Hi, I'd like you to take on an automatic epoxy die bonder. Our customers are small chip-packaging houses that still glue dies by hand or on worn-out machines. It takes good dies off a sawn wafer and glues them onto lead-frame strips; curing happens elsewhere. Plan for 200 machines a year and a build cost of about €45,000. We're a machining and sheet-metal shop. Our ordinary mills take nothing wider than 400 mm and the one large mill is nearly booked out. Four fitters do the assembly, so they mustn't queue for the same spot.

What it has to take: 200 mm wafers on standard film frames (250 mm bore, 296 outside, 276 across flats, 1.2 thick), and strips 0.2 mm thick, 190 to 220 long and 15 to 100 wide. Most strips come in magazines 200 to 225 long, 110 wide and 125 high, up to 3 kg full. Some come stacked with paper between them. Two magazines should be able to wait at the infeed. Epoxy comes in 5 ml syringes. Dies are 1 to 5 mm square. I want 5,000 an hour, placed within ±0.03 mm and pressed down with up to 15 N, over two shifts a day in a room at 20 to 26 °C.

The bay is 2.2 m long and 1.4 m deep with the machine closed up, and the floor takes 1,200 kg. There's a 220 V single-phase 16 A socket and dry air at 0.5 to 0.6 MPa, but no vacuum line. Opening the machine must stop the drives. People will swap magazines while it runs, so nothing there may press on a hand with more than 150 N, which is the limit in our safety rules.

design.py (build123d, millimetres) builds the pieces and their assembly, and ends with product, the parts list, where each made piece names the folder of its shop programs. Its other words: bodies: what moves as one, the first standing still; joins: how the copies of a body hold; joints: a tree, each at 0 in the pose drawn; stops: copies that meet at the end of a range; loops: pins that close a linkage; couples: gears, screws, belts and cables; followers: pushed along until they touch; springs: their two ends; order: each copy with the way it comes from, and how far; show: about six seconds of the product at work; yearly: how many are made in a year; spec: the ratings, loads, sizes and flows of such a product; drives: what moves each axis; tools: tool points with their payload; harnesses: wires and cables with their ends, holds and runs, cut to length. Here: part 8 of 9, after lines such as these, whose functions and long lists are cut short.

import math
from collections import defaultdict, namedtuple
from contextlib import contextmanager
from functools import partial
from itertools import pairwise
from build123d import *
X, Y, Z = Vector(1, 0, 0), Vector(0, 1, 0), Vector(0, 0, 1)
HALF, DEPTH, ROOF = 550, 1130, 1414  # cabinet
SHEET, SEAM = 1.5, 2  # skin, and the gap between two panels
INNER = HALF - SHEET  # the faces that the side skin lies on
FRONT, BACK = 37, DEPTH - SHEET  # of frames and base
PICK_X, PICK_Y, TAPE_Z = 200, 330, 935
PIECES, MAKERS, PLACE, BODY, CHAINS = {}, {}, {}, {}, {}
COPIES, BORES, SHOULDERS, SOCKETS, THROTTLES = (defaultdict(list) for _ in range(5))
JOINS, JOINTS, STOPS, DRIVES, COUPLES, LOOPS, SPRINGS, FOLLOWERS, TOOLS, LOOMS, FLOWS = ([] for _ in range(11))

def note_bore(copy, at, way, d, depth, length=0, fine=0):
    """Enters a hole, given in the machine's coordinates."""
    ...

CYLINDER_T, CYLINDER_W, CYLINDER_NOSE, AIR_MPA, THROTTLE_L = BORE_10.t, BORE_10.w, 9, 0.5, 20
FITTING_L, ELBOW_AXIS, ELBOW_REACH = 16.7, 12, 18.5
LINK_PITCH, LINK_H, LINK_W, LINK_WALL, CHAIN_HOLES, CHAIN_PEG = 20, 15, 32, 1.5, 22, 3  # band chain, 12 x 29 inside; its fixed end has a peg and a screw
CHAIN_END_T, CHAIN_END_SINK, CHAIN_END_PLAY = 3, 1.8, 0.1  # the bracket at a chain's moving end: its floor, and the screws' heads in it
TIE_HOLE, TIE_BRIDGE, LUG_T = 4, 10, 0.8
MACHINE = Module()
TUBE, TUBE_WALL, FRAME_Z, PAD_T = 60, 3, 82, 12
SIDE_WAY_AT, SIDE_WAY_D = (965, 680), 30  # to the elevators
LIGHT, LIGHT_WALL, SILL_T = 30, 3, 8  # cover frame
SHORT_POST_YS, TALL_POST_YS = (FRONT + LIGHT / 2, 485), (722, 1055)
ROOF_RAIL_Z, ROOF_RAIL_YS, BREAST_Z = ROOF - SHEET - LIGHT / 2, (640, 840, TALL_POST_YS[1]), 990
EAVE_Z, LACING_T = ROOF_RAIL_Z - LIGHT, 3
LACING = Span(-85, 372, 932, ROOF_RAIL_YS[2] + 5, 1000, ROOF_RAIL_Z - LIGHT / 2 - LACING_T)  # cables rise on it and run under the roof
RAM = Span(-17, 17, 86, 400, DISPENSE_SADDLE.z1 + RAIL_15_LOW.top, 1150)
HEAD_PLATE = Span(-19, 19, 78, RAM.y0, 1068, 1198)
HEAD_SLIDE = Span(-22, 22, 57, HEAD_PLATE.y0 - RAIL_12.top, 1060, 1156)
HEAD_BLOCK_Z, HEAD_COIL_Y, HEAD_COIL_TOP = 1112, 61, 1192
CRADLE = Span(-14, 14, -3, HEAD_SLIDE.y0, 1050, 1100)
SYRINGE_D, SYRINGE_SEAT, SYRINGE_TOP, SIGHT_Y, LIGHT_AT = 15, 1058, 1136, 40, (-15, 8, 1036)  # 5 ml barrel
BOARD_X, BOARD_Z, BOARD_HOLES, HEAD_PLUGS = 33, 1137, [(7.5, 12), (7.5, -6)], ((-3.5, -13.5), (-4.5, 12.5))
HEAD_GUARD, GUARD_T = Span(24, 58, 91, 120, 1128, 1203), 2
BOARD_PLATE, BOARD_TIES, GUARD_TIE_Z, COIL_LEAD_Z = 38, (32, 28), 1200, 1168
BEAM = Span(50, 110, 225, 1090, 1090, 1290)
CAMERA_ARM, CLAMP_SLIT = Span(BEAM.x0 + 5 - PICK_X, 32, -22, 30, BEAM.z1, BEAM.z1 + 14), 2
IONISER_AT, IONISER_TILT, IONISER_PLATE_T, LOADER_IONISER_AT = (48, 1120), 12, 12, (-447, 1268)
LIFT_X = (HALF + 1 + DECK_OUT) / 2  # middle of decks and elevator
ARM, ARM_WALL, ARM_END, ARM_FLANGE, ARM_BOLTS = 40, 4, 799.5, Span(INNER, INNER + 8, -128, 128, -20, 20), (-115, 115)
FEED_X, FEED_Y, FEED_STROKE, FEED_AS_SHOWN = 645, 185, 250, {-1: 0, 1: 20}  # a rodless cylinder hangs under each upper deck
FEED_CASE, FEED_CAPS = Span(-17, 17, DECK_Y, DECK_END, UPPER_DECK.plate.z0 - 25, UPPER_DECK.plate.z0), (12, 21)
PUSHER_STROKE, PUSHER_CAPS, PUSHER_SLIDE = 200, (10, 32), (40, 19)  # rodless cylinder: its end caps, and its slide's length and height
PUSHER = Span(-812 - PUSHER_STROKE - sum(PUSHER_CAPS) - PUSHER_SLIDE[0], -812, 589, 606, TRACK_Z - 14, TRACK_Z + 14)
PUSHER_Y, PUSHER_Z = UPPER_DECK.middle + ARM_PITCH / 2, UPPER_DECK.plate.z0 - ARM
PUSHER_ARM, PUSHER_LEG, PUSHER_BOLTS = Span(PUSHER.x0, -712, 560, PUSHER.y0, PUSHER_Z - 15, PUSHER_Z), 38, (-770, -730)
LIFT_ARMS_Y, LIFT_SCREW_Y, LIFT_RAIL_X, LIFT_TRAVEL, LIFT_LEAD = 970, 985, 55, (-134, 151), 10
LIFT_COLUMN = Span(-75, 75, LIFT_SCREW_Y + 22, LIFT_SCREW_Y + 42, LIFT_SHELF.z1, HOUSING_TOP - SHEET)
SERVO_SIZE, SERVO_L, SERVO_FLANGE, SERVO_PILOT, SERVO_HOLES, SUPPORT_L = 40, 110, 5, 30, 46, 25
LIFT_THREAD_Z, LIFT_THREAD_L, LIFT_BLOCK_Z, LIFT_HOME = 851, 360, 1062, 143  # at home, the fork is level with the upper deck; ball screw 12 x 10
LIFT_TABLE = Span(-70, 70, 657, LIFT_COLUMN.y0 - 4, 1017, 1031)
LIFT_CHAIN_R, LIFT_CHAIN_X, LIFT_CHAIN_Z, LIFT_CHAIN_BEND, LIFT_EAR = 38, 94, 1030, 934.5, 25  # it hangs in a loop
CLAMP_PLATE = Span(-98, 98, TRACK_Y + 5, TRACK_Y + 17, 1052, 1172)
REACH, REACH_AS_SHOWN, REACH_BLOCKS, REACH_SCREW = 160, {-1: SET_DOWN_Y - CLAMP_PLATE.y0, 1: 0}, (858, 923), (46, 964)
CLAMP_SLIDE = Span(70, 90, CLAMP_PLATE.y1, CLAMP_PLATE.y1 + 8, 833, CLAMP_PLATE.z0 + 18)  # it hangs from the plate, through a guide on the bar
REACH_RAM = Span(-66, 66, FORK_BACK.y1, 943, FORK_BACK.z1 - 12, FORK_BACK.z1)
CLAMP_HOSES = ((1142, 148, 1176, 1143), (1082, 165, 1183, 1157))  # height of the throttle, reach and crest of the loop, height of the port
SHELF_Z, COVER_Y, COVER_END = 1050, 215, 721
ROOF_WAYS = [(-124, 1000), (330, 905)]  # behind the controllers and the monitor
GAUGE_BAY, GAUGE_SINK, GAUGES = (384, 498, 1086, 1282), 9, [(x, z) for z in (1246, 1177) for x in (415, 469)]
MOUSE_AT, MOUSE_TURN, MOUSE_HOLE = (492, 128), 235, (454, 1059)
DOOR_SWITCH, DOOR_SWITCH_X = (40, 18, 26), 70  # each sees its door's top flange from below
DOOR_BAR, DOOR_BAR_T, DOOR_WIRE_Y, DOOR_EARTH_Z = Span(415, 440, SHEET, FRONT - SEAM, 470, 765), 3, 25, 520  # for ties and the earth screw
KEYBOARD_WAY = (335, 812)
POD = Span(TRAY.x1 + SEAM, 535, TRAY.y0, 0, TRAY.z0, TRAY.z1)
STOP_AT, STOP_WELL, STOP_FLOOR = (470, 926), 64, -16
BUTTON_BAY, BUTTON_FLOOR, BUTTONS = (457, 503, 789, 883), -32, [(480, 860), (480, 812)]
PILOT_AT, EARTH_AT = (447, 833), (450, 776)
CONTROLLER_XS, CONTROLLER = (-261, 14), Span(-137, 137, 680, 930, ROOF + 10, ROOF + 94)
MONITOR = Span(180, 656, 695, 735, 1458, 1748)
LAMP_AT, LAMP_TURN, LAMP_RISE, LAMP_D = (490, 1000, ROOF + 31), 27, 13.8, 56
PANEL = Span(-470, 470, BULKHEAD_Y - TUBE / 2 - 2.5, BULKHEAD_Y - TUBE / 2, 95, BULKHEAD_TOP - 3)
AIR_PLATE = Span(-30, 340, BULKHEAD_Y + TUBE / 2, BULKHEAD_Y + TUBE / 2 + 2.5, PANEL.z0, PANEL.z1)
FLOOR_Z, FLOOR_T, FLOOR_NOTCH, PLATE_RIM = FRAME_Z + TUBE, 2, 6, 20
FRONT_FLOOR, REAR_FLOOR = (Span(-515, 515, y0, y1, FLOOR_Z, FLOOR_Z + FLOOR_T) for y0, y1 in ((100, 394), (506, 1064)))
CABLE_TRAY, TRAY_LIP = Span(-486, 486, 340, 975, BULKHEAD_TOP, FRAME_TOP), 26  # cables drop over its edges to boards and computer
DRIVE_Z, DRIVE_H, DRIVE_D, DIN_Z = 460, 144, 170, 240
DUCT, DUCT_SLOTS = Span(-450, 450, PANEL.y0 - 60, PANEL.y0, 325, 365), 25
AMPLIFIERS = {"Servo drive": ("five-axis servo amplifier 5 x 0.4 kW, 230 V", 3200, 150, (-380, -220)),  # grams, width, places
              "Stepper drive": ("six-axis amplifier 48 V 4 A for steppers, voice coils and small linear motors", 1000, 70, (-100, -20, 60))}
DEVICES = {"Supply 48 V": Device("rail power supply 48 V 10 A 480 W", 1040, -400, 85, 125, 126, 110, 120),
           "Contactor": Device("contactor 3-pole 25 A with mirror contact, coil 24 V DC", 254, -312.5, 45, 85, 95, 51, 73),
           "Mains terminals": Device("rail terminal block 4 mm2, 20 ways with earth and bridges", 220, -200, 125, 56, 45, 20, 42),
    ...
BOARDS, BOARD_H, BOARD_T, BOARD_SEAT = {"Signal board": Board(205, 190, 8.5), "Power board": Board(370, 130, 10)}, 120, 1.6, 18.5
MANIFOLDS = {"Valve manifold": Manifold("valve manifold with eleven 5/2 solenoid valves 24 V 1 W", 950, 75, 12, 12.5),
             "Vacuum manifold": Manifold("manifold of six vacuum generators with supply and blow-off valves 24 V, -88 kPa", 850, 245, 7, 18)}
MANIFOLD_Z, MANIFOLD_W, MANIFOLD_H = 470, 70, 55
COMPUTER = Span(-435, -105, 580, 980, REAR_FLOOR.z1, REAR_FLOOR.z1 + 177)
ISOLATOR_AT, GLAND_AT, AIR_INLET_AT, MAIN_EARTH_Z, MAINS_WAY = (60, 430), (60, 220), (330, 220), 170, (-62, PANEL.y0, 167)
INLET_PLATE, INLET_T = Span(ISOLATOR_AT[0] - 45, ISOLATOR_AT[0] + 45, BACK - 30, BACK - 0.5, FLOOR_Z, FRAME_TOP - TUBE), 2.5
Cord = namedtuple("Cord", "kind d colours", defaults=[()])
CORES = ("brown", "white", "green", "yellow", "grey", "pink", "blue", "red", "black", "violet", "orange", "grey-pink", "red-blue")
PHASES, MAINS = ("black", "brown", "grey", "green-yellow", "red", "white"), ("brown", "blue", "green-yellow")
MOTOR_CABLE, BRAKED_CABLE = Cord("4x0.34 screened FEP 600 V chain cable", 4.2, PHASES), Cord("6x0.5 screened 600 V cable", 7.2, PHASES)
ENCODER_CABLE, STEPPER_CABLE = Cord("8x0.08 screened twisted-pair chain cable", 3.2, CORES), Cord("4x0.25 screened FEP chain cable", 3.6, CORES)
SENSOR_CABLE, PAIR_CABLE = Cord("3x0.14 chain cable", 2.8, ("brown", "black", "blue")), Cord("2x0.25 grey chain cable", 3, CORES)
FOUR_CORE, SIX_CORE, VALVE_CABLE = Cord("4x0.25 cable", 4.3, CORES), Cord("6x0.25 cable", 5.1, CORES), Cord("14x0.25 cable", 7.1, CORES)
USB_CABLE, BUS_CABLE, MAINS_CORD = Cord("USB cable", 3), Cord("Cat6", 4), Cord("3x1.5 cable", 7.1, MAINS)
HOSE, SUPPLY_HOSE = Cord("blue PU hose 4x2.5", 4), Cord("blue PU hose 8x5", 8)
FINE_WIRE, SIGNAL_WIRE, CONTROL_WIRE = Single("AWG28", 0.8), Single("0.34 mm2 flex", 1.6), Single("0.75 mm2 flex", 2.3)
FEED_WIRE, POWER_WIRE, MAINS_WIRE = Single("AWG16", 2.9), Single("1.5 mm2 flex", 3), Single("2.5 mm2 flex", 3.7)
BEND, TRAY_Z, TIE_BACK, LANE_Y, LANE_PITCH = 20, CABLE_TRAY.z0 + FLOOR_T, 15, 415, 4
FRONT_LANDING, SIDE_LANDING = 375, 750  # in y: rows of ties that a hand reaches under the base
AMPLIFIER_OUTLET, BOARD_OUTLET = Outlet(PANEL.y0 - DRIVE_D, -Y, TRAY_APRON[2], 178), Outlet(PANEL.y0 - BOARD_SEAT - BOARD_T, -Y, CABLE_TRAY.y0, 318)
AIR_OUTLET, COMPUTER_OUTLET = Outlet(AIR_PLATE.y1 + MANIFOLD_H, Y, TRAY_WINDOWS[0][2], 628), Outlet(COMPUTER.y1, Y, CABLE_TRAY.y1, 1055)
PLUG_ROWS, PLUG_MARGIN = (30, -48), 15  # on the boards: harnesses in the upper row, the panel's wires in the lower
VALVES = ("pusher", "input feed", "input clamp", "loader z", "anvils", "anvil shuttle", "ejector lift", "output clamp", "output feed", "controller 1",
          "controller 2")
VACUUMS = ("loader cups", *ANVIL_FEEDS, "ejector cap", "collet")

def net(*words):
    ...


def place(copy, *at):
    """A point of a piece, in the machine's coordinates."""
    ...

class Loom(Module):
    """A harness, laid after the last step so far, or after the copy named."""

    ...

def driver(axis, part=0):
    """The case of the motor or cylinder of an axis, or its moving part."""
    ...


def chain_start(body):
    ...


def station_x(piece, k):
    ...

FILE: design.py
def under_roof(w, lane, *stops):
    """From the tray up the lacing strip, and along it through ties at the stops in x."""
    s, x, y = LACING, 350 + TIE_BRIDGE * lane, LACING.y0 + 13 + 18 * lane

    def at(u, z):
        return Vector(u, y, z) - w.datum

    return w.run(w.land(x, 895), at(x, TRAY_Z), at(s.x1 - 8, 700),
            *(w.tie("Lacing strip-1", at(s.x1, z), -X, Z, LACING_T) for z in (1020, 1160, 1300)), *[at(s.x1 - 5, s.z1 - 5)] * bool(stops),
            *(w.tie("Lacing strip-1", at(u, s.z1), -Z, X, LACING_T) for u in stops), bend=35, cover="braid")


def wire_bridge():
    w, a, x, y = Loom("Bridge"), CAMERA_ARM, 125, PICK_Y
    fork = w.run(under_roof(w, 0, 290, 220), (x, 945, 1372), (98, 780, BEAM.z1 + 4),
            *(w.stuck("Bridge-1", (98, v, BEAM.z1), Z, Y) for v in (700, 600, 500)), w.fork((x, y + 75, a.z1 + 4), Y), bend=40)
    w.camera("camera 1", w.run(fork, (x + 20, y + 10, a.z1 + 8), w.end("Camera-1", (PICK_X - 14.5, y + 10, a.z1 + 8), -X)))
    hold = w.run(fork, w.tie("Camera arm-1", (x, y + a.y1 / 2, a.z1), Z, Y, a.z1 - a.z0))
    face, fan = BEAM.y0 - IONISER_PLATE_T, w.end("Ioniser-1", place("Ioniser-1", 2, 36, 4), Plane(PLACE["Ioniser-1"]).y_dir)
    w.cable(PAIR_CABLE, w.board("Power board"), w.run(hold, (x, 255, a.z1 + 2), w.stuck("Bridge-1", (88, 255, BEAM.z1), Z, X),
            (42, 255, a.z0), (42, face - 3, 1240),
            w.tie("Ioniser plate-1", (42, face, 1182), -Y, Z, IONISER_PLATE_T), fan), ["AUX", "GND"], 0.25)


def wire_head(k, head):
    w, s, plate = Loom(f"Dispense head {k}", head.x, head.y), head.side, f"Board plate-{k}"
    x, y = ROOF_WAYS[0][0] + 7 * s - head.x, ROOF_WAYS[0][1] - head.y
    rear, level = 1100 - head.y, chain_start(f"dispense {k} y").Z
    carried = w.through_chain(f"dispense {k} y", under_roof(w, k + 2, *range(290, head.x + 150, -130), head.x + 75), (0, 981 + 18 * k - head.y, 1368),
            (0, rear, 1320), (0, rear, level), bend=40, cover="braid")
    inlet = w.holds[-2]
    ram = w.run(carried, (0, 295, carried.at.Z), (28 * s, 295, 1115), (23 * s, 215, 1142),
            w.tie(f"Dispense ram-{k}", (RAM.x1 * s, 165, RAM.z1 - 8), X * s, Y), bend=28, cover="braid")
    guard, face = "Right head guard-1" if s > 0 else "Left head guard-1", HEAD_GUARD.y0 + GUARD_T
    note_bore(f"Head plate-{k}", w.point((0, HEAD_PLATE.y1, COIL_LEAD_Z)), -Y, 8, HEAD_PLATE.y1 - HEAD_PLATE.y0)
    note_bore(guard, w.point((0, face, COIL_LEAD_Z)), -Y, 8, GUARD_T)
    magnet = w.run(ram, (25 * s, 148, 1143), (24 * s, 132, 1163), (0, 115, COIL_LEAD_Z),
            w.end(driver(f"dispense {k} z"), w.point((0, HEAD_COIL_Y + 12.5, COIL_LEAD_Z)), Y, "solder", X, pitch=1.27))
    w.coil(f"dispense {k} z", magnet)
    tongue = w.run(ram, (25 * s, 146, 1143), (23 * s, 122, 1162), (0, 98, 1175), w.tie(guard, (0, face, GUARD_TIE_Z), Y, Z, GUARD_T))
    edge, front = (BOARD_X + BOARD_PLATE / 2) * s, HEAD_SLIDE.y0 - 1
    upper, lower = (w.tie(plate, (edge, front, BOARD_Z + i * BOARD_TIES[1] / 2), X * s, Z) for i in (1, -1))
    w.run(tongue, (0, 97, 1248), (63 * s, 76, 1248), (63 * s, 62, 1190), upper, bend=36, cover="grey spiral")
    w.run(upper, lower)
    outlet = w.mouth(f"Controller-{k}", (CONTROLLER_XS[k - 1] - 110 * s, CONTROLLER.y1, ROOF + 60), Y)
    w.run(outlet, (outlet.at.X - head.x, y, ROOF + 60), (x, y, ROOF + 15), (x, y, 1350), (0, rear - 10, 1275), (0, rear - 10, level), inlet, bend=35)
    syringe = w.end(f"Syringe-{k}", w.point((0, 0, SYRINGE_TOP)), Z, "fitting")
    w.cable(Cord("clear PU hose 4x2.5", 4), outlet,
            w.run(upper, (edge + 4 * s, front - 2, 1128), (edge, 15, 1128), (25 * s, 0, 1165), (0, 0, 1162), syringe))
    w.camera(f"head camera {k}", w.run(lower, (edge + 3 * s, front - 2, 1098), (30 * s, 46, 1098), (26 * s, 46, 1118),
            w.end(f"Head camera-{k}", w.point((8 * s, 46, 1118)), X * s)))
    board = w.header(f"Head board-{k}", "PH", *HEAD_PLUGS[0], ref="J1")
    w.run(lower, (edge + 3 * s, front - 2, 1100), (BOARD_X * s, 28, 1100), (board.at.X - head.x, 26, board.at.Z), board)
    w.cable(SENSOR_CABLE, w.board("Signal board"), board, ["SENSE", f"IN_TOUCH_{k}>TOUCH", "GND"])
    over = [(-30, 30, 1108)] if s < 0 else [(30, 16, 1100), (20, 14, 1120), (-26, 14, 1120), (-24, 20, 1098)]
    light = w.end(f"Hood light-{k}", w.point(LIGHT_AT) + (-3.5, 0, 5), Z)
    w.load(f"light {k}", w.run(lower, (edge + 3 * s, front - 2, 1102), *over,
            w.tie(f"Syringe cradle-{k}", (CRADLE.x0, 22, 1076), -X, Z, CRADLE.x1 - CRADLE.x0), light), 0.02)
    w = Loom(f"Touch sensor {k}", head.x, head.y)
    board, piezo = w.header(f"Head board-{k}", "PH", *HEAD_PLUGS[1], ref="J2"), w.end(f"Touch sensor-{k}", place(f"Touch sensor-{k}", 0, 0, 4), Z,
            row=X, pitch=2)
    w.run(board, (board.at.X - head.x, 34, board.at.Z + 3), (18 * s, 32, 1156), (0, 24, 1135), piezo, cover="twisted")
    w.singles(FINE_WIRE, board, piezo, {"PIEZO": "red", "GND": "black"}, 0.001)


def wire_interlocks():
    w, y, under = Loom("Interlocks"), SHORT_POST_YS[0], BREAST_Z - LIGHT / 2

    def tie(x):
        return w.tie("Breast rail-1", (x, y, under), -Z, X, LIGHT_WALL)

    def channels(k):
        return [f"SAFE_{channel}{k + step}" for channel in "AB" for step in (0, 1)]

    post = w.run(w.land(-470, FRONT_LANDING), (-470, 260, TRAY_Z), (-485, 200, 645), (-492, 102, 660), (-492, 102, 800),
            w.tie("Short post-1", (LIGHT - INNER, y, 900), X, Z, LIGHT_WALL), bend=35)
    hood = w.end("Hood switch-1", place("Hood switch-1", -15, 17, 14), Y)
    w.cable(FOUR_CORE, w.board("Signal board"), w.run(post, (-490, 92, 975), (-455, 92, 1019), hood), channels(1))
    hold = w.run(post, (-513, y, under - 5), tie(-460), tie(-345), tie(-230), bend=30)
    for k, switch in enumerate(COPIES["Door switch"][::-1], 2):
        lead = w.end(switch, place(switch, 0, -DOOR_SWITCH[1] / 2, 10), -Z)
        hold = w.run(hold, tie(lead.at.X - 75))
        w.run(hold, (lead.at.X - 40, y, under - 5), (lead.at.X - 25, 40, 950), (lead.at.X, lead.at.Y, 955), lead)
        w.cable(SIX_CORE, w.board("Signal board"), lead, ["SENSE", "GND", *channels(k)])


def wire_mouse():
    w, (x, z), ahead = Loom("Mouse"), MOUSE_HOLE, Plane(PLACE["Mouse-1"]).y_dir
    tail = place("Mouse-1", 0, 57, 9)
    rail = w.run(w.land(450, FRONT_LANDING), (450, 290, TRAY_Z), (500, 290, 680), (500, 290, 780), (532, 312, 830),
            w.stuck("Deck rail-2", (INNER - 12, 312, 1018), -X, Z), (532, 305, z), (x, 260, z), (x, 185, z),
            tail + (-18, 75, 39), tail + (12, 30, 30), tail + ahead * 14, w.end("Mouse-1", tail, ahead))
    w.cable(USB_CABLE, w.computer("mouse", "USB-A"), rail)


def wire_gauges():
    w, back = Loom("Gauges"), COVER_Y + GAUGE_SINK + 28
    rail = w.run(w.land(460, FRONT_LANDING), (460, 335, TRAY_Z), (498, 345, 690), (498, 345, 780), (528, 352, 840),
            w.stuck("Deck rail-2", (INNER - 12, 352, 1018), -X, Z), (528, 352, 1060), w.fork((480, 310, 1120), Z), bend=35, cover="ties")
    for k, ((x, z), name) in enumerate(zip(GAUGES, VACUUMS[2:]), 1):
        w.pnp(name, w.run(rail, (x, 300, z + 9), w.end(f"Gauge-{k}", (x, back, z + 9), Y)))
        w.vacuum(name, w.run(rail, (x, 295, z - 6), w.mouth(f"Gauge-{k}", (x, back, z - 6), Y)), 1)


def lug(w, screw, out):
    return w.end(screw, place(screw, 0, 0, -LUG_T), out, "ring M4", Plane(PLACE[screw]).z_dir)


def wire_doors():
    for s, name, screws in ((-1, "Left", (4, 5)), (1, "Right", (2, 3))):
        w = Loom(f"{name} door earth")
        post, door = (lug(w, f"Earth screw-{k}", -Z) for k in screws)
        w.singles(MAINS_WIRE, post, w.run(post, (484 * s, post.at.Y + 10, 415), (444 * s, DOOR_WIRE_Y + 10, 415), door, bend=28), EARTH, 0)
    w, b, y = Loom("Right door"), DOOR_BAR, DOOR_WIRE_Y

    def tie(z):
        return w.tie("Door bar-1", (b.x1 - DOOR_BAR_T, y, z), -X, Z, DOOR_BAR_T)

    post = w.run(w.land(440, FRONT_LANDING), (440, 250, TRAY_Z), (460, 130, 535), (482, 82, 535),
            w.tie("Frame post-3", (INNER - TUBE, 82, 490), -X, Z, TUBE_WALL), bend=30, cover="ties")
    top = w.run(post, (482, 88, 355), (420, y + 10, 355), tie(490), (424, y, 560), tie(630), tie(725), bend=40, cover="spiral")
    for copy, cord, at, out, nets in (("Stop switch back-1", FOUR_CORE, (STOP_AT[0], y, STOP_AT[1] - 17), -Z, ["SAFE_A0", "SAFE_A1", "SAFE_B0", "SAFE_B1"]),
            ("Button back-1", PAIR_CABLE, (BUTTONS[0][0] - 15, 5, BUTTONS[0][1]), -X, ["START_0", "START_1"]),
            ("Button back-2", PAIR_CABLE, (BUTTONS[1][0] - 15, 5, BUTTONS[1][1]), -X, ["SENSE", "RUN"]),
            ("Pilot lamp-1", PAIR_CABLE, (PILOT_AT[0], POD.y0 + 10, PILOT_AT[1]), Y, ["IN_READY", "GND"])):
        end = w.end(copy, at, out, "screw" if out != Y else "solder", X if out == -Z else Z, pitch=2)
        w.cable(cord, w.board("Signal board"), w.run(top, (440, y, at[2] - 45 * (out == -Z)), end), nets)
    x, z = KEYBOARD_WAY
    keys = w.end("Keyboard-1", place("Keyboard-1", -145, -10, 6), X)
    w.cable(USB_CABLE, w.computer("keyboard", "USB-A"),
            w.run(top, (430, y, z), (x, y, z), (x, -16, z), (370, -14, 832), (398, -22, 828), (398, -41, 805), keys))
    w = Loom("Wrist strap earth")
    socket = w.end("Earth socket-1", (EARTH_AT[0], POD.y0 + 9, EARTH_AT[1] + 3), Y, "solder")
    w.singles(CONTROL_WIRE, socket, w.run(socket, (448, y, EARTH_AT[1] + 3), w.tie("Door bar-1", (b.x1, y, 725), X, Z, DOOR_BAR_T),
            lug(w, "Earth screw-3", Z)), EARTH, 0)


def wire_deck(s, name):
    """Along the rear arm of an upper deck to its feed, and on the left on to the pusher."""
    w, p, a, c = Loom(f"{name.title()} deck"), PUSHER, PUSHER_ARM, FEED_CASE
    way = [(-460, 315, TRAY_Z), (-465, 315, 800), (-505, PUSHER_Y, 900)] if s < 0 else [(420, 355, TRAY_Z), (500, 358, 680), (500, 358, 790),
            (528, PUSHER_Y, 880)]
    root = w.run(w.land(way[0][0], FRONT_LANDING), *way, (way[-1][0], PUSHER_Y, 978), (570 * s, PUSHER_Y, 978),
            w.tie(COPIES["Upper deck arm"][-1], (605 * s, PUSHER_Y, PUSHER_Z), -Z, X, ARM_WALL), bend=25)
    w.air_cylinder(f"{name} feed", (FEED_X * s, c.y1 - 16, c.z0), -Z, X, root, (FEED_X * s, c.y1 - 18, c.z0 - 35))
    if s < 0:
        x, y = p.x1 - PUSHER_CAPS[1] / 2, (p.y0 + p.y1) / 2
        arm = w.run(root, (-680, PUSHER_Y, a.z0), (-705, PUSHER_Y + 13, a.z0 - 6), (x - 4, PUSHER_Y + 11, a.z0 - 6),
                w.tie("Pusher arm-1", (x - 4, 500, a.z0), -Z, Y, a.z1 - a.z0), bend=25)
        w.air_cylinder("pusher", (x, y, p.z0), -Z, X, arm, (x, 555, p.z0 - 35), (x, y, p.z0 - 35))


def wire_elevator(s, name):
    k, shift, p = (s + 3) // 2, REACH_AS_SHOWN[s], CLAMP_PLATE
    w, (y, z), rear, x = Loom(f"{name.title()} elevator", s * LIFT_X), SIDE_WAY_AT, LIFT_COLUMN.y1, LIFT_CHAIN_X
    fork = w.run(w.land(455 * s, SIDE_LANDING), (-225 * s, y, TRAY_Z), (-215 * s, y, z), w.fork((-122 * s, y, z), X), bend=40, cover="ties")
    motor, encoder = (w.run(fork, (-85 * s, y, z), (-90 * s, 850, height), (0, 850, height), w.end(driver(f"{name} lift"),
            w.point((0, LIFT_SCREW_Y - SERVO_SIZE / 2, height)), -Y, by), bend=42) for height, by in ((z + 12, "M12 power 6"), (z - 14, "M12 8")))
    w.servo(f"{name} lift", motor, encoder, BRAKED_CABLE)
    column = w.run(fork, (-100 * s, y, z), (-104 * s, 990, 800), (-85 * s, 1040, 830), (25, rear + 6, 860),
            *(w.tie(f"Lift column-{k}", (25, rear, height), Y, Z, LIFT_COLUMN.y1 - LIFT_COLUMN.y0) for height in (910, 1050)), bend=30, cover="ties")
    w.pnp(f"{name} lift", w.run(column, (15, rear + 12, 1150), (-43, rear + 25, LIFT_BLOCK_Z + LIFT_HOME), w.tail(f"Home sensor-{2 * k + 6}")))
    carried = w.through_chain(f"{name} lift", column, (25, rear + 6, 1125), (x, rear + 6, 1135), (x, chain_start(f"{name} lift").Y, 1100), bend=30,
            cover="ties")
    top, level = LIFT_TABLE.z1, (REACH_RAM.z0 + REACH_RAM.z1) / 2
    w.pnp(f"{name} reach", w.run(carried, (x, carried.at.Y, top + 38), (12, REACH_BLOCKS[1], top + 38), w.tail(f"Home sensor-{2 * k + 7}")))
    w.step_motor(f"{name} reach", w.run(carried, (x, carried.at.Y, top + 24), (x - 8, 956, top + 24), (x - 4, 952, top - 34), (x, 941, REACH_SCREW[1]),
            w.motor_lead(driver(f"{name} reach"), X)))
    face = carried.at.Y - LINK_H / 2 - CHAIN_END_T - LIFT_EAR
    ear = w.run(carried, (x, carried.at.Y, top + 31), (x, face - 4, top + 31), w.tie(f"Lift table-{k}", (x, face, carried.at.Z), -Y, Z, LIFT_EAR))
    ram = w.run(ear, (x, face - 4, level - 16), (x, face - 24, level - 111 - 0.38 * shift), (x - 8, 790 + shift, level - 111 - 0.62 * shift),
            (72, 790 + shift, level), w.tie(f"Reach ram-{k}", (REACH_RAM.x1, 755 + shift, level), X, Y), bend=40, cover="braid")
    sensor, slide = w.tail(f"Presence sensor-{k + 2}"), s * (CLAMP_SLIDE.x0 + CLAMP_SLIDE.x1) / 2
    w.pnp(f"{name} magazine", w.run(ram, (72, 715 + shift, level - 4), (45, 700 + shift, level - 40), (0, 685 + shift, sensor.at.Z), sensor))
    under = w.run(ram, (76, 700 + shift, level - 4), (66, 670 + shift, level - 14),
            w.tie(f"Reach ram-{k}", (24, 670 + shift, REACH_RAM.z0), -Z, X, REACH_RAM.z1 - REACH_RAM.z0), bend=25) if s < 0 else ram
    loop = [(-45, 672 + shift, level - 14), (slide, 722 + shift, level - 14)] if s < 0 else [(74, 722 + shift, level)]
    clamp = w.run(under, *loop, (slide, 712 + shift, 905), (slide, 660 + shift, 905),
            w.tie(f"Clamp slide-{k}", (slide, CLAMP_SLIDE.y1 + shift, 1025), Y, Z), bend=28)
    case, middle = driver(f"{name} clamp", 1), p.y1 + CYLINDER_T / 2 + shift
    reeds = w.run(clamp, (slide, middle + 7, 1072), (s * 42, middle, 1072), w.end(case, w.point((s * CYLINDER_W / 2, middle, 1072)), X * s),
            bend=14)
    w.valve(f"{name} clamp", (looped_hoses if s > 0 else hanging_hoses)(w, clamp, case, middle), reeds)


def bar_fitting(w, k, out):
    fitting = COPIES["Air fitting"][k - 3]
    return w.end(fitting, place(fitting, 0, 0, FITTING_L), out, "fitting")


def looped_hoses(w, tie, case, middle):
    """The output clamp's air goes in behind the plate, and from the throttles in two loops to the cylinder. Gives the inlets."""
    for k, (throttle, (height, reach, crest, port)) in enumerate(zip(THROTTLES["Clamp air bar-2"], CLAMP_HOSES), 1):
        link = Loom(f"Output clamp hose {k}", LIFT_X, after=throttle)
        start = link.end(throttle, place(throttle, 0, 0, THROTTLE_L), X, "fitting")
        link.cable(HOSE, start, link.run(start, (reach + 4, middle, height), (reach + 4, middle, crest + 2), (90, middle, crest + 2), (55, middle, port),
                link.mouth(case, link.point((CYLINDER_W / 2, middle, port)), X), bend=35))
    rise, (upper, lower) = (80, middle + 7, 1068), (hose[0] for hose in CLAMP_HOSES)  # beside the ram, which they pass as the clamp closes
    return [w.run(tie, rise, (48, middle + 6, 1100), (48, middle, upper), bar_fitting(w, 1, -X), bend=14),
            w.run(tie, rise, (74, middle + 7, lower + 30), (44, middle, lower + 30), (44, middle, lower), bar_fitting(w, 2, -X), bend=14)]


def hanging_hoses(w, tie, case, middle):
    """The input clamp's air goes in at the throttles, and behind the plate straight to the cylinder. Gives the inlets."""
    for k, (elbow, (height, *_)) in enumerate(zip(COPIES["Throttle elbow"], CLAMP_HOSES), 1):
        link = Loom(f"Input clamp hose {k}", -LIFT_X, after=elbow)
        start = bar_fitting(link, k, X)
        link.cable(HOSE, start, link.run(start, link.mouth(case, link.point((-CYLINDER_W / 2, middle, height)), -X)))
    upper, lower = (w.elbow(elbow) for elbow in COPIES["Throttle elbow"])
    x, low = upper.at.X + LIFT_X, 1000
    fork = w.run(tie, (-80, middle + 4, 1048), (-101, middle + 4, 1048), (-101, middle + 4, low), (x, middle - 6, low),
            w.fork((x, middle - 6, low + 25), Z), bend=12)
    return [w.run(fork, (x, middle - 16, 1055), (x, middle - 16, 1108), upper), w.run(fork, lower)]

def wire_roof():
    w, (x, y) = Loom("Monitor and lamp"), ROOF_WAYS[1]
    strip = under_roof(w, 1)
    for port, by, cord, u, nets in (("screen", "HDMI", Cord("HDMI cable", 5), -7, []),
            ("monitor mains", "C13", Cord("3x0.75 cable", 5.7, MAINS), 7, ["L_MONITOR", "N", "PE"])):
        socket = w.end("Monitor-1", (x - 20 + 2 * u, MONITOR.y1, 1520), Y, by, Z)
        w.cable(cord, w.computer(port, by), w.run(strip, (x + u, y, 1375), (x + u, y, 1450), (x - 20 + 2 * u, 815, 1520), socket, bend=45), nets, 0.2)
    note_bore("Roof-1", Vector(*LAMP_AT[:2], ROOF), -Z, 20, SHEET)
    lamp = w.run(strip, (365, 915, 1345), (400, 915, 1360), (*LAMP_AT[:2], 1365),
            w.end("Lamp foot-1", (*LAMP_AT[:2], ROOF), -Z, "screw", X, pitch=3.5))
    w.cable(FOUR_CORE, w.board("Power board"), lamp, ["AUX", "OUT_GREEN", "OUT_AMBER", "OUT_RED"], 0.2)
    w, (x, y) = Loom("Controllers"), ROOF_WAYS[0]
    fork = w.run(under_roof(w, 2, 290, 170, 50, -70), (x, 985, 1374), w.fork((x, y - 6, ROOF + 10), Z), bend=25)
    for k, middle in enumerate(CONTROLLER_XS, 1):
        unit, name = f"Controller-{k}", f"controller {k}"
        w.cable(FOUR_CORE, w.board("Power board"), w.run(fork, (x, y - 6, ROOF + 35), (middle + 30, y - 10, ROOF + 35),
                w.end(unit, (middle + 30, CONTROLLER.y1, ROOF + 35), Y, "D-sub 9", X, fitted_in_place=True)), ["DISP", "GND", f"OUT_SHOT_{k}"], 0.85)
        w.cable(HOSE, w.station("Valve manifold", VALVES.index(name) + 1, 0),
                w.run(fork, (x, y - 6, ROOF + 45), (middle - 30, y - 16, ROOF + 45), w.mouth(unit, (middle - 30, CONTROLLER.y1, ROOF + 45), Y)))


# ---------------------------------------------------------------- wiring and air in the lower cabinet

# Mains 220 V 8 A: gland, isolator, breaker C13, filter; from there the computer with the monitor and the 24 V supply, and through the
# contactor both servo amplifiers and the 48 V supply. The power board fuses the 24 V in five branches.
# Safety: channels A and B run from the safety relay through stop button, hood switch and both door switches (SAFE 0 to 4). The on button
# starts the relay through the contactor's mirror contact; the relay then closes the contactor and feeds the valves and the jaw motors.

EARTH, LIVE, SWITCHED = {"PE": "green-yellow"}, {"L": "brown", "N": "blue"}, {"L_DRIVES": "brown", "N_DRIVES": "blue"}
LOGIC, BUS_48 = {"LOGIC": "blue", "GND": "white"}, {"+48V": "red", "0V_48": "black"}
TERMINAL_Y, TERMINAL_PITCH, BUS_Z, BUS_XS = PANEL.y0 - 27, 5, DRIVE_Z - 55, (-10, 10)


def terminals(w, piece, x, out=Z, y=TERMINAL_Y, row=X):
    """A row of screw terminals in the top or the bottom of a unit on the rail, so far from its middle."""
    unit = DEVICES[piece]
    return w.end(f"{piece}-1", (unit.x + x, y, DIN_Z + out.Z * unit.height / 2), out, "ferrule", row, pitch=TERMINAL_PITCH)


def feed(w, amplifier, offset=0):
    x = offset + DUCT_SLOTS * round(PLACE[amplifier].position.X / DUCT_SLOTS)
    return w.end(amplifier, (x, TERMINAL_Y, DRIVE_Z - DRIVE_H / 2), -Z, "ferrule", Y, pitch=TERMINAL_PITCH)


def panel_plug(w, piece, family, x):
    return w.header(f"{piece}-1", family, x - BOARDS[piece].x, PLUG_ROWS[1])


def panel_wires(name, start, end, *groups):
    """Wires between two units of the panel: through the duct by the nearest slots, or in a loop under the rail or before the boards."""
    w, lane = Loom(name), len(LOOMS)
    a, b = (enter(w, *where) for enter, *where in (start, end))
    if a.way == -Z and a.at.Z < DIN_Z:
        low = min(a.at.Z, b.at.Z) - 18 if (a.at - b.at).length < 100 else FRONT_FLOOR.z1 + 6
        w.run(a, (a.at.X, a.at.Y, low), (b.at.X, b.at.Y, low), b, bend=12, dressed=True)
    elif a.way == b.way == -Y:
        w.run(a, a.at - Y * 30, b.at - Y * 30, b, bend=25, cover="sleeve")
    else:
        y, z, ways = DUCT.y1 - 20 - 7 * (lane % 5), DUCT.z0 + 13 + 7 * (lane % 3), []
        for node in (a, b):
            slot, wall = DUCT_SLOTS * round(node.at.X / DUCT_SLOTS), DUCT.z0 - 8 if node.at.Z < DUCT.z0 else DUCT.z1 + 8
            front = node.at.Y - 18 * (node.way == -Y)
            ways.append([*[(slot, front, node.at.Z)] * (node.way == -Y), (slot, front, wall), (slot, y, z)])
        w.run(a, *ways[0], *ways[1][::-1][ways[0][-1] == ways[1][-1]:], b, bend=10, **{"in": "Cable duct-1"})
    for wire, colours, amps in groups:
        w.singles(wire, a, b, colours, amps)


def wire_panel():
    mains, control, power, signal = "Mains terminals", "Control terminals", "Power board", "Signal board"
    panel_wires("Breaker to filter", (terminals, "Breaker", 0), (terminals, "Mains filter", 0),
            (POWER_WIRE, {"L_FUSED": "brown", "N_FUSED": "blue"}, 8))
    panel_wires("Filter to terminals", (terminals, "Mains filter", -10, -Z), (terminals, mains, 52, -Z), (POWER_WIRE, LIVE | EARTH, 8))
    panel_wires("Mains to 24 V supply", (terminals, mains, 50), (terminals, "Supply 24 V", -12.5), (POWER_WIRE, LIVE | EARTH, 1.2))
    panel_wires("Mains to contactor", (terminals, mains, 0), (terminals, "Contactor", 12.5), (POWER_WIRE, LIVE, 6))
    panel_wires("Contactor to terminals", (terminals, "Contactor", 12.5, -Z), (terminals, mains, -50, -Z), (POWER_WIRE, SWITCHED, 6))
    panel_wires("Mains to 48 V supply", (terminals, mains, -25), (terminals, "Supply 48 V", -25), (POWER_WIRE, SWITCHED | EARTH, 2.3))
    for k, amplifier in enumerate(COPIES["Servo drive"]):
        panel_wires(f"Mains to servo drive {k + 1}", (terminals, mains, 75 * k - 50), (feed, amplifier), (POWER_WIRE, SWITCHED | EARTH, 3))
    panel_wires("48 V to terminals", (terminals, "Supply 48 V", 25), (terminals, control, 50), (POWER_WIRE, BUS_48, 10))
    panel_wires("24 V to power board", (terminals, "Supply 24 V", 12.5), (panel_plug, power, "VH", 425),
            (FEED_WIRE, {"+24V": "blue", "GND": "white"}, 7))
    panel_wires("Logic to terminals", (panel_plug, power, "VH", 375), (terminals, control, 75), (CONTROL_WIRE, LOGIC, 2.5))
    for k, amplifier in enumerate(copy for piece in AMPLIFIERS for copy in COPIES[piece]):
        servo = amplifier in COPIES["Servo drive"]
        panel_wires(f"DC to amplifier {k + 1}", (terminals, control, 25 * k - 75), (feed, amplifier, 50 * servo), (CONTROL_WIRE, LOGIC, 1),
                *[(POWER_WIRE, BUS_48, 5)] * (not servo))
    channels = ("RUN", "GND", "SAFE_A0", "SAFE_A4", "SAFE_B0", "SAFE_B4", "START_0", "START_2")
    panel_wires("Safety channels", (panel_plug, signal, "XH", 225), (terminals, "Safety relay", 12.5, Z, TERMINAL_Y - 8, Y),
            (SIGNAL_WIRE, dict(zip(channels, CORES)), 0.1))
    panel_wires("Safety contacts", (panel_plug, power, "VH", 400), (terminals, "Safety relay", -12.5, Z, TERMINAL_Y - 8, Y),
            (CONTROL_WIRE, dict.fromkeys(("LOGIC", "IN_READY"), "blue"), 0.4), (CONTROL_WIRE, dict.fromkeys(("VALVE", "VALVE_ON"), "blue"), 1.2))
    panel_wires("Contactor coil", (panel_plug, power, "XH", 350), (terminals, "Contactor", -12.5),
            (SIGNAL_WIRE, {"IN_READY": "blue", "GND": "white"}, 0.2))
    panel_wires("Mirror contact", (panel_plug, signal, "XH", 175), (terminals, "Contactor", -12.5, Z, TERMINAL_Y - 22),
            (SIGNAL_WIRE, dict.fromkeys(("START_1", "START_2"), "blue"), 0.05))
    link = ("SENSE", "GND", "+5V", "DATA", "CLOCK", "LATCH", "ENABLE", "IN_READY")
    panel_wires("Board link", (panel_plug, power, "XH", 325), (panel_plug, signal, "XH", 275), (SIGNAL_WIRE, dict(zip(link, CORES)), 1))


def wire_cabinet():
    amplifiers, y = [copy for piece in AMPLIFIERS for copy in COPIES[piece]], AMPLIFIER_OUTLET.face
    for k, pair in enumerate(pairwise(amplifiers), 1):
        w = Loom(f"Fieldbus link {k}")
        a, b = (w.end(unit, (PLACE[unit].position.X + x, y, BUS_Z), -Y, "RJ45", Z) for unit, x in zip(pair, BUS_XS[::-1]))
        w.cable(BUS_CABLE, a, w.run(a, a.at - Y * 35, b.at - Y * 35, b, bend=30))
    w = Loom("Fieldbus")
    w.cable(BUS_CABLE, w.computer("fieldbus", "RJ45"),
            w.plug(amplifiers[0], AMPLIFIER_OUTLET, PLACE[amplifiers[0]].position.X + BUS_XS[0], BUS_Z, "RJ45"))
    w.cable(ENCODER_CABLE, w.computer("serial", "D-sub 9"), w.board("Signal board"), ["RS485_A", "RS485_B", "GND"])
    for piece, common, outputs in (("Valve manifold", "VALVE_ON", [net("out", name) for name in VALVES]),
            ("Vacuum manifold", "VALVE", [net("out", name, duty) for name in VACUUMS for duty in ("suck", "blow")])):
        w = Loom(piece)
        w.cable(VALVE_CABLE, w.board("Power board"), w.plug(f"{piece}-1", AIR_OUTLET, station_x(piece, 0), MANIFOLD_Z + 10, "D-sub 15"),
                [common, *outputs], 0.4)
    y, low = AIR_PLATE.y1, MANIFOLD_Z - MANIFOLD_W / 2
    w = Loom("Air to vacuum generators")
    start, end = (w.mouth(f"{piece}-1", (u, y + 10, low), -Z, 8) for piece, u in zip(MANIFOLDS, (120, 210)))
    w.cable(SUPPLY_HOSE, start, w.run(start, start.at - Z * 48, end.at - Z * 48, end, bend=45))


def wire_mains():
    (x, z), y, (way, _, height) = ISOLATOR_AT, BACK - 30, MAINS_WAY
    w = Loom("Mains cord")
    cord, switch = w.end("Mains gland-1", (GLAND_AT[0], DEPTH + 32, GLAND_AT[1]), -Y, "open"), w.end("Isolator-1", (x, y, z - 29), -Z, "ferrule", X,
            pitch=12)
    w.run(cord, w.hold({"by": "Mains gland-1"}, Vector(GLAND_AT[0], DEPTH + 10, GLAND_AT[1]), Y), (x, y - 25, GLAND_AT[1]), (x, y, 330), switch,
            bend=38)
    w.cable(Cord("3x2.5 cable", 9.8, MAINS), cord, switch, ["L_IN", "N_IN", "PE"], 8)
    w = Loom("Mains feed")
    switch, breaker = w.end("Isolator-1", (x, y, z + 29), Z, "ferrule", X, pitch=12), terminals(w, "Breaker", 0, -Z)
    earths, live = (terminals(w, "Mains terminals", u, -Z) for u in (30, 5))
    rear, *middle, front = (w.tie("Rear floor-1", (way, v, REAR_FLOOR.z1), Z, Y, FLOOR_T) for v in (930, 805, 675, 550))
    w.run(switch, (x, y - 8, z + 80), (-10, y - 40, z + 80), (way, 1015, 260), (way, 1000, 150), rear, *middle, front, bend=35, cover="grey sleeve")
    fork = w.run(front, w.fork((way, PANEL.y0 - 5, height), Y), cover="grey sleeve")
    w.run(fork, (way + 6, TERMINAL_Y, height), breaker, cover="grey sleeve")
    for end in (earths, live):
        w.run(fork, (way, 375, height), (end.at.X, 380, 160), end, bend=25)
    w.singles(MAINS_WIRE, switch, breaker, {"L_ON": "brown", "N_ON": "blue"}, 8)
    w.singles(MAINS_WIRE, switch, earths, EARTH, 0)
    w.singles(MAINS_WIRE, earths, w.run(rear, (way, 965, 150), (INLET_PLATE.x0 - 3, 1035, MAIN_EARTH_Z), lug(w, "Earth screw-1", -Y), bend=35), EARTH, 0)
    inlet = w.end("Computer-1", (COMPUTER.x1 - 35, COMPUTER.y1, COMPUTER.z0 + 35), Y, "C13", X)
    w.cable(MAINS_CORD, live, w.run(rear, (way, 1065, 152), (inlet.at.X, 1065, inlet.at.Z), inlet, bend=35), ["L", "N", "PE"], 1.6)


def wire_rear_panel():
    (x, z), y = AIR_INLET_AT, AIR_PLATE.y1
    w = Loom("Air supply")
    regulator, valves = w.mouth("Regulator-1", (x, DEPTH, z), -Y, 8), w.mouth("Valve manifold-1", (40, y + 10, MANIFOLD_Z - MANIFOLD_W / 2), -Z, 8)
    w.cable(SUPPLY_HOSE, regulator, w.run(regulator, *(w.tie("Rear floor-1", (x, v, REAR_FLOOR.z1), Z, Y, FLOOR_T) for v in (880, 760, 640)),
            (x - 20, y + 30, 150), (x - 50, y + 10, 300), *(w.tie("Air plate-1", (u, y, 300), Y, X, y - AIR_PLATE.y0) for u in (200, 120)),
            (40, y + 10, 300), valves, bend=60))
    w = Loom("Fans")
    tray = w.land(-250, CABLE_TRAY.y1 - TIE_BACK)
    for fan, s in zip(COPIES["Fan"], (1, -1)):
        lead = w.end(fan, place(fan, 50 * s, 45, 25), -Y)
        w.cable(PAIR_CABLE, w.board("Power board"), w.run(tray, (-250, 1030, TRAY_Z), (lead.at.X, 1040, lead.at.Z), lead), ["AUX", "GND"], 0.17)
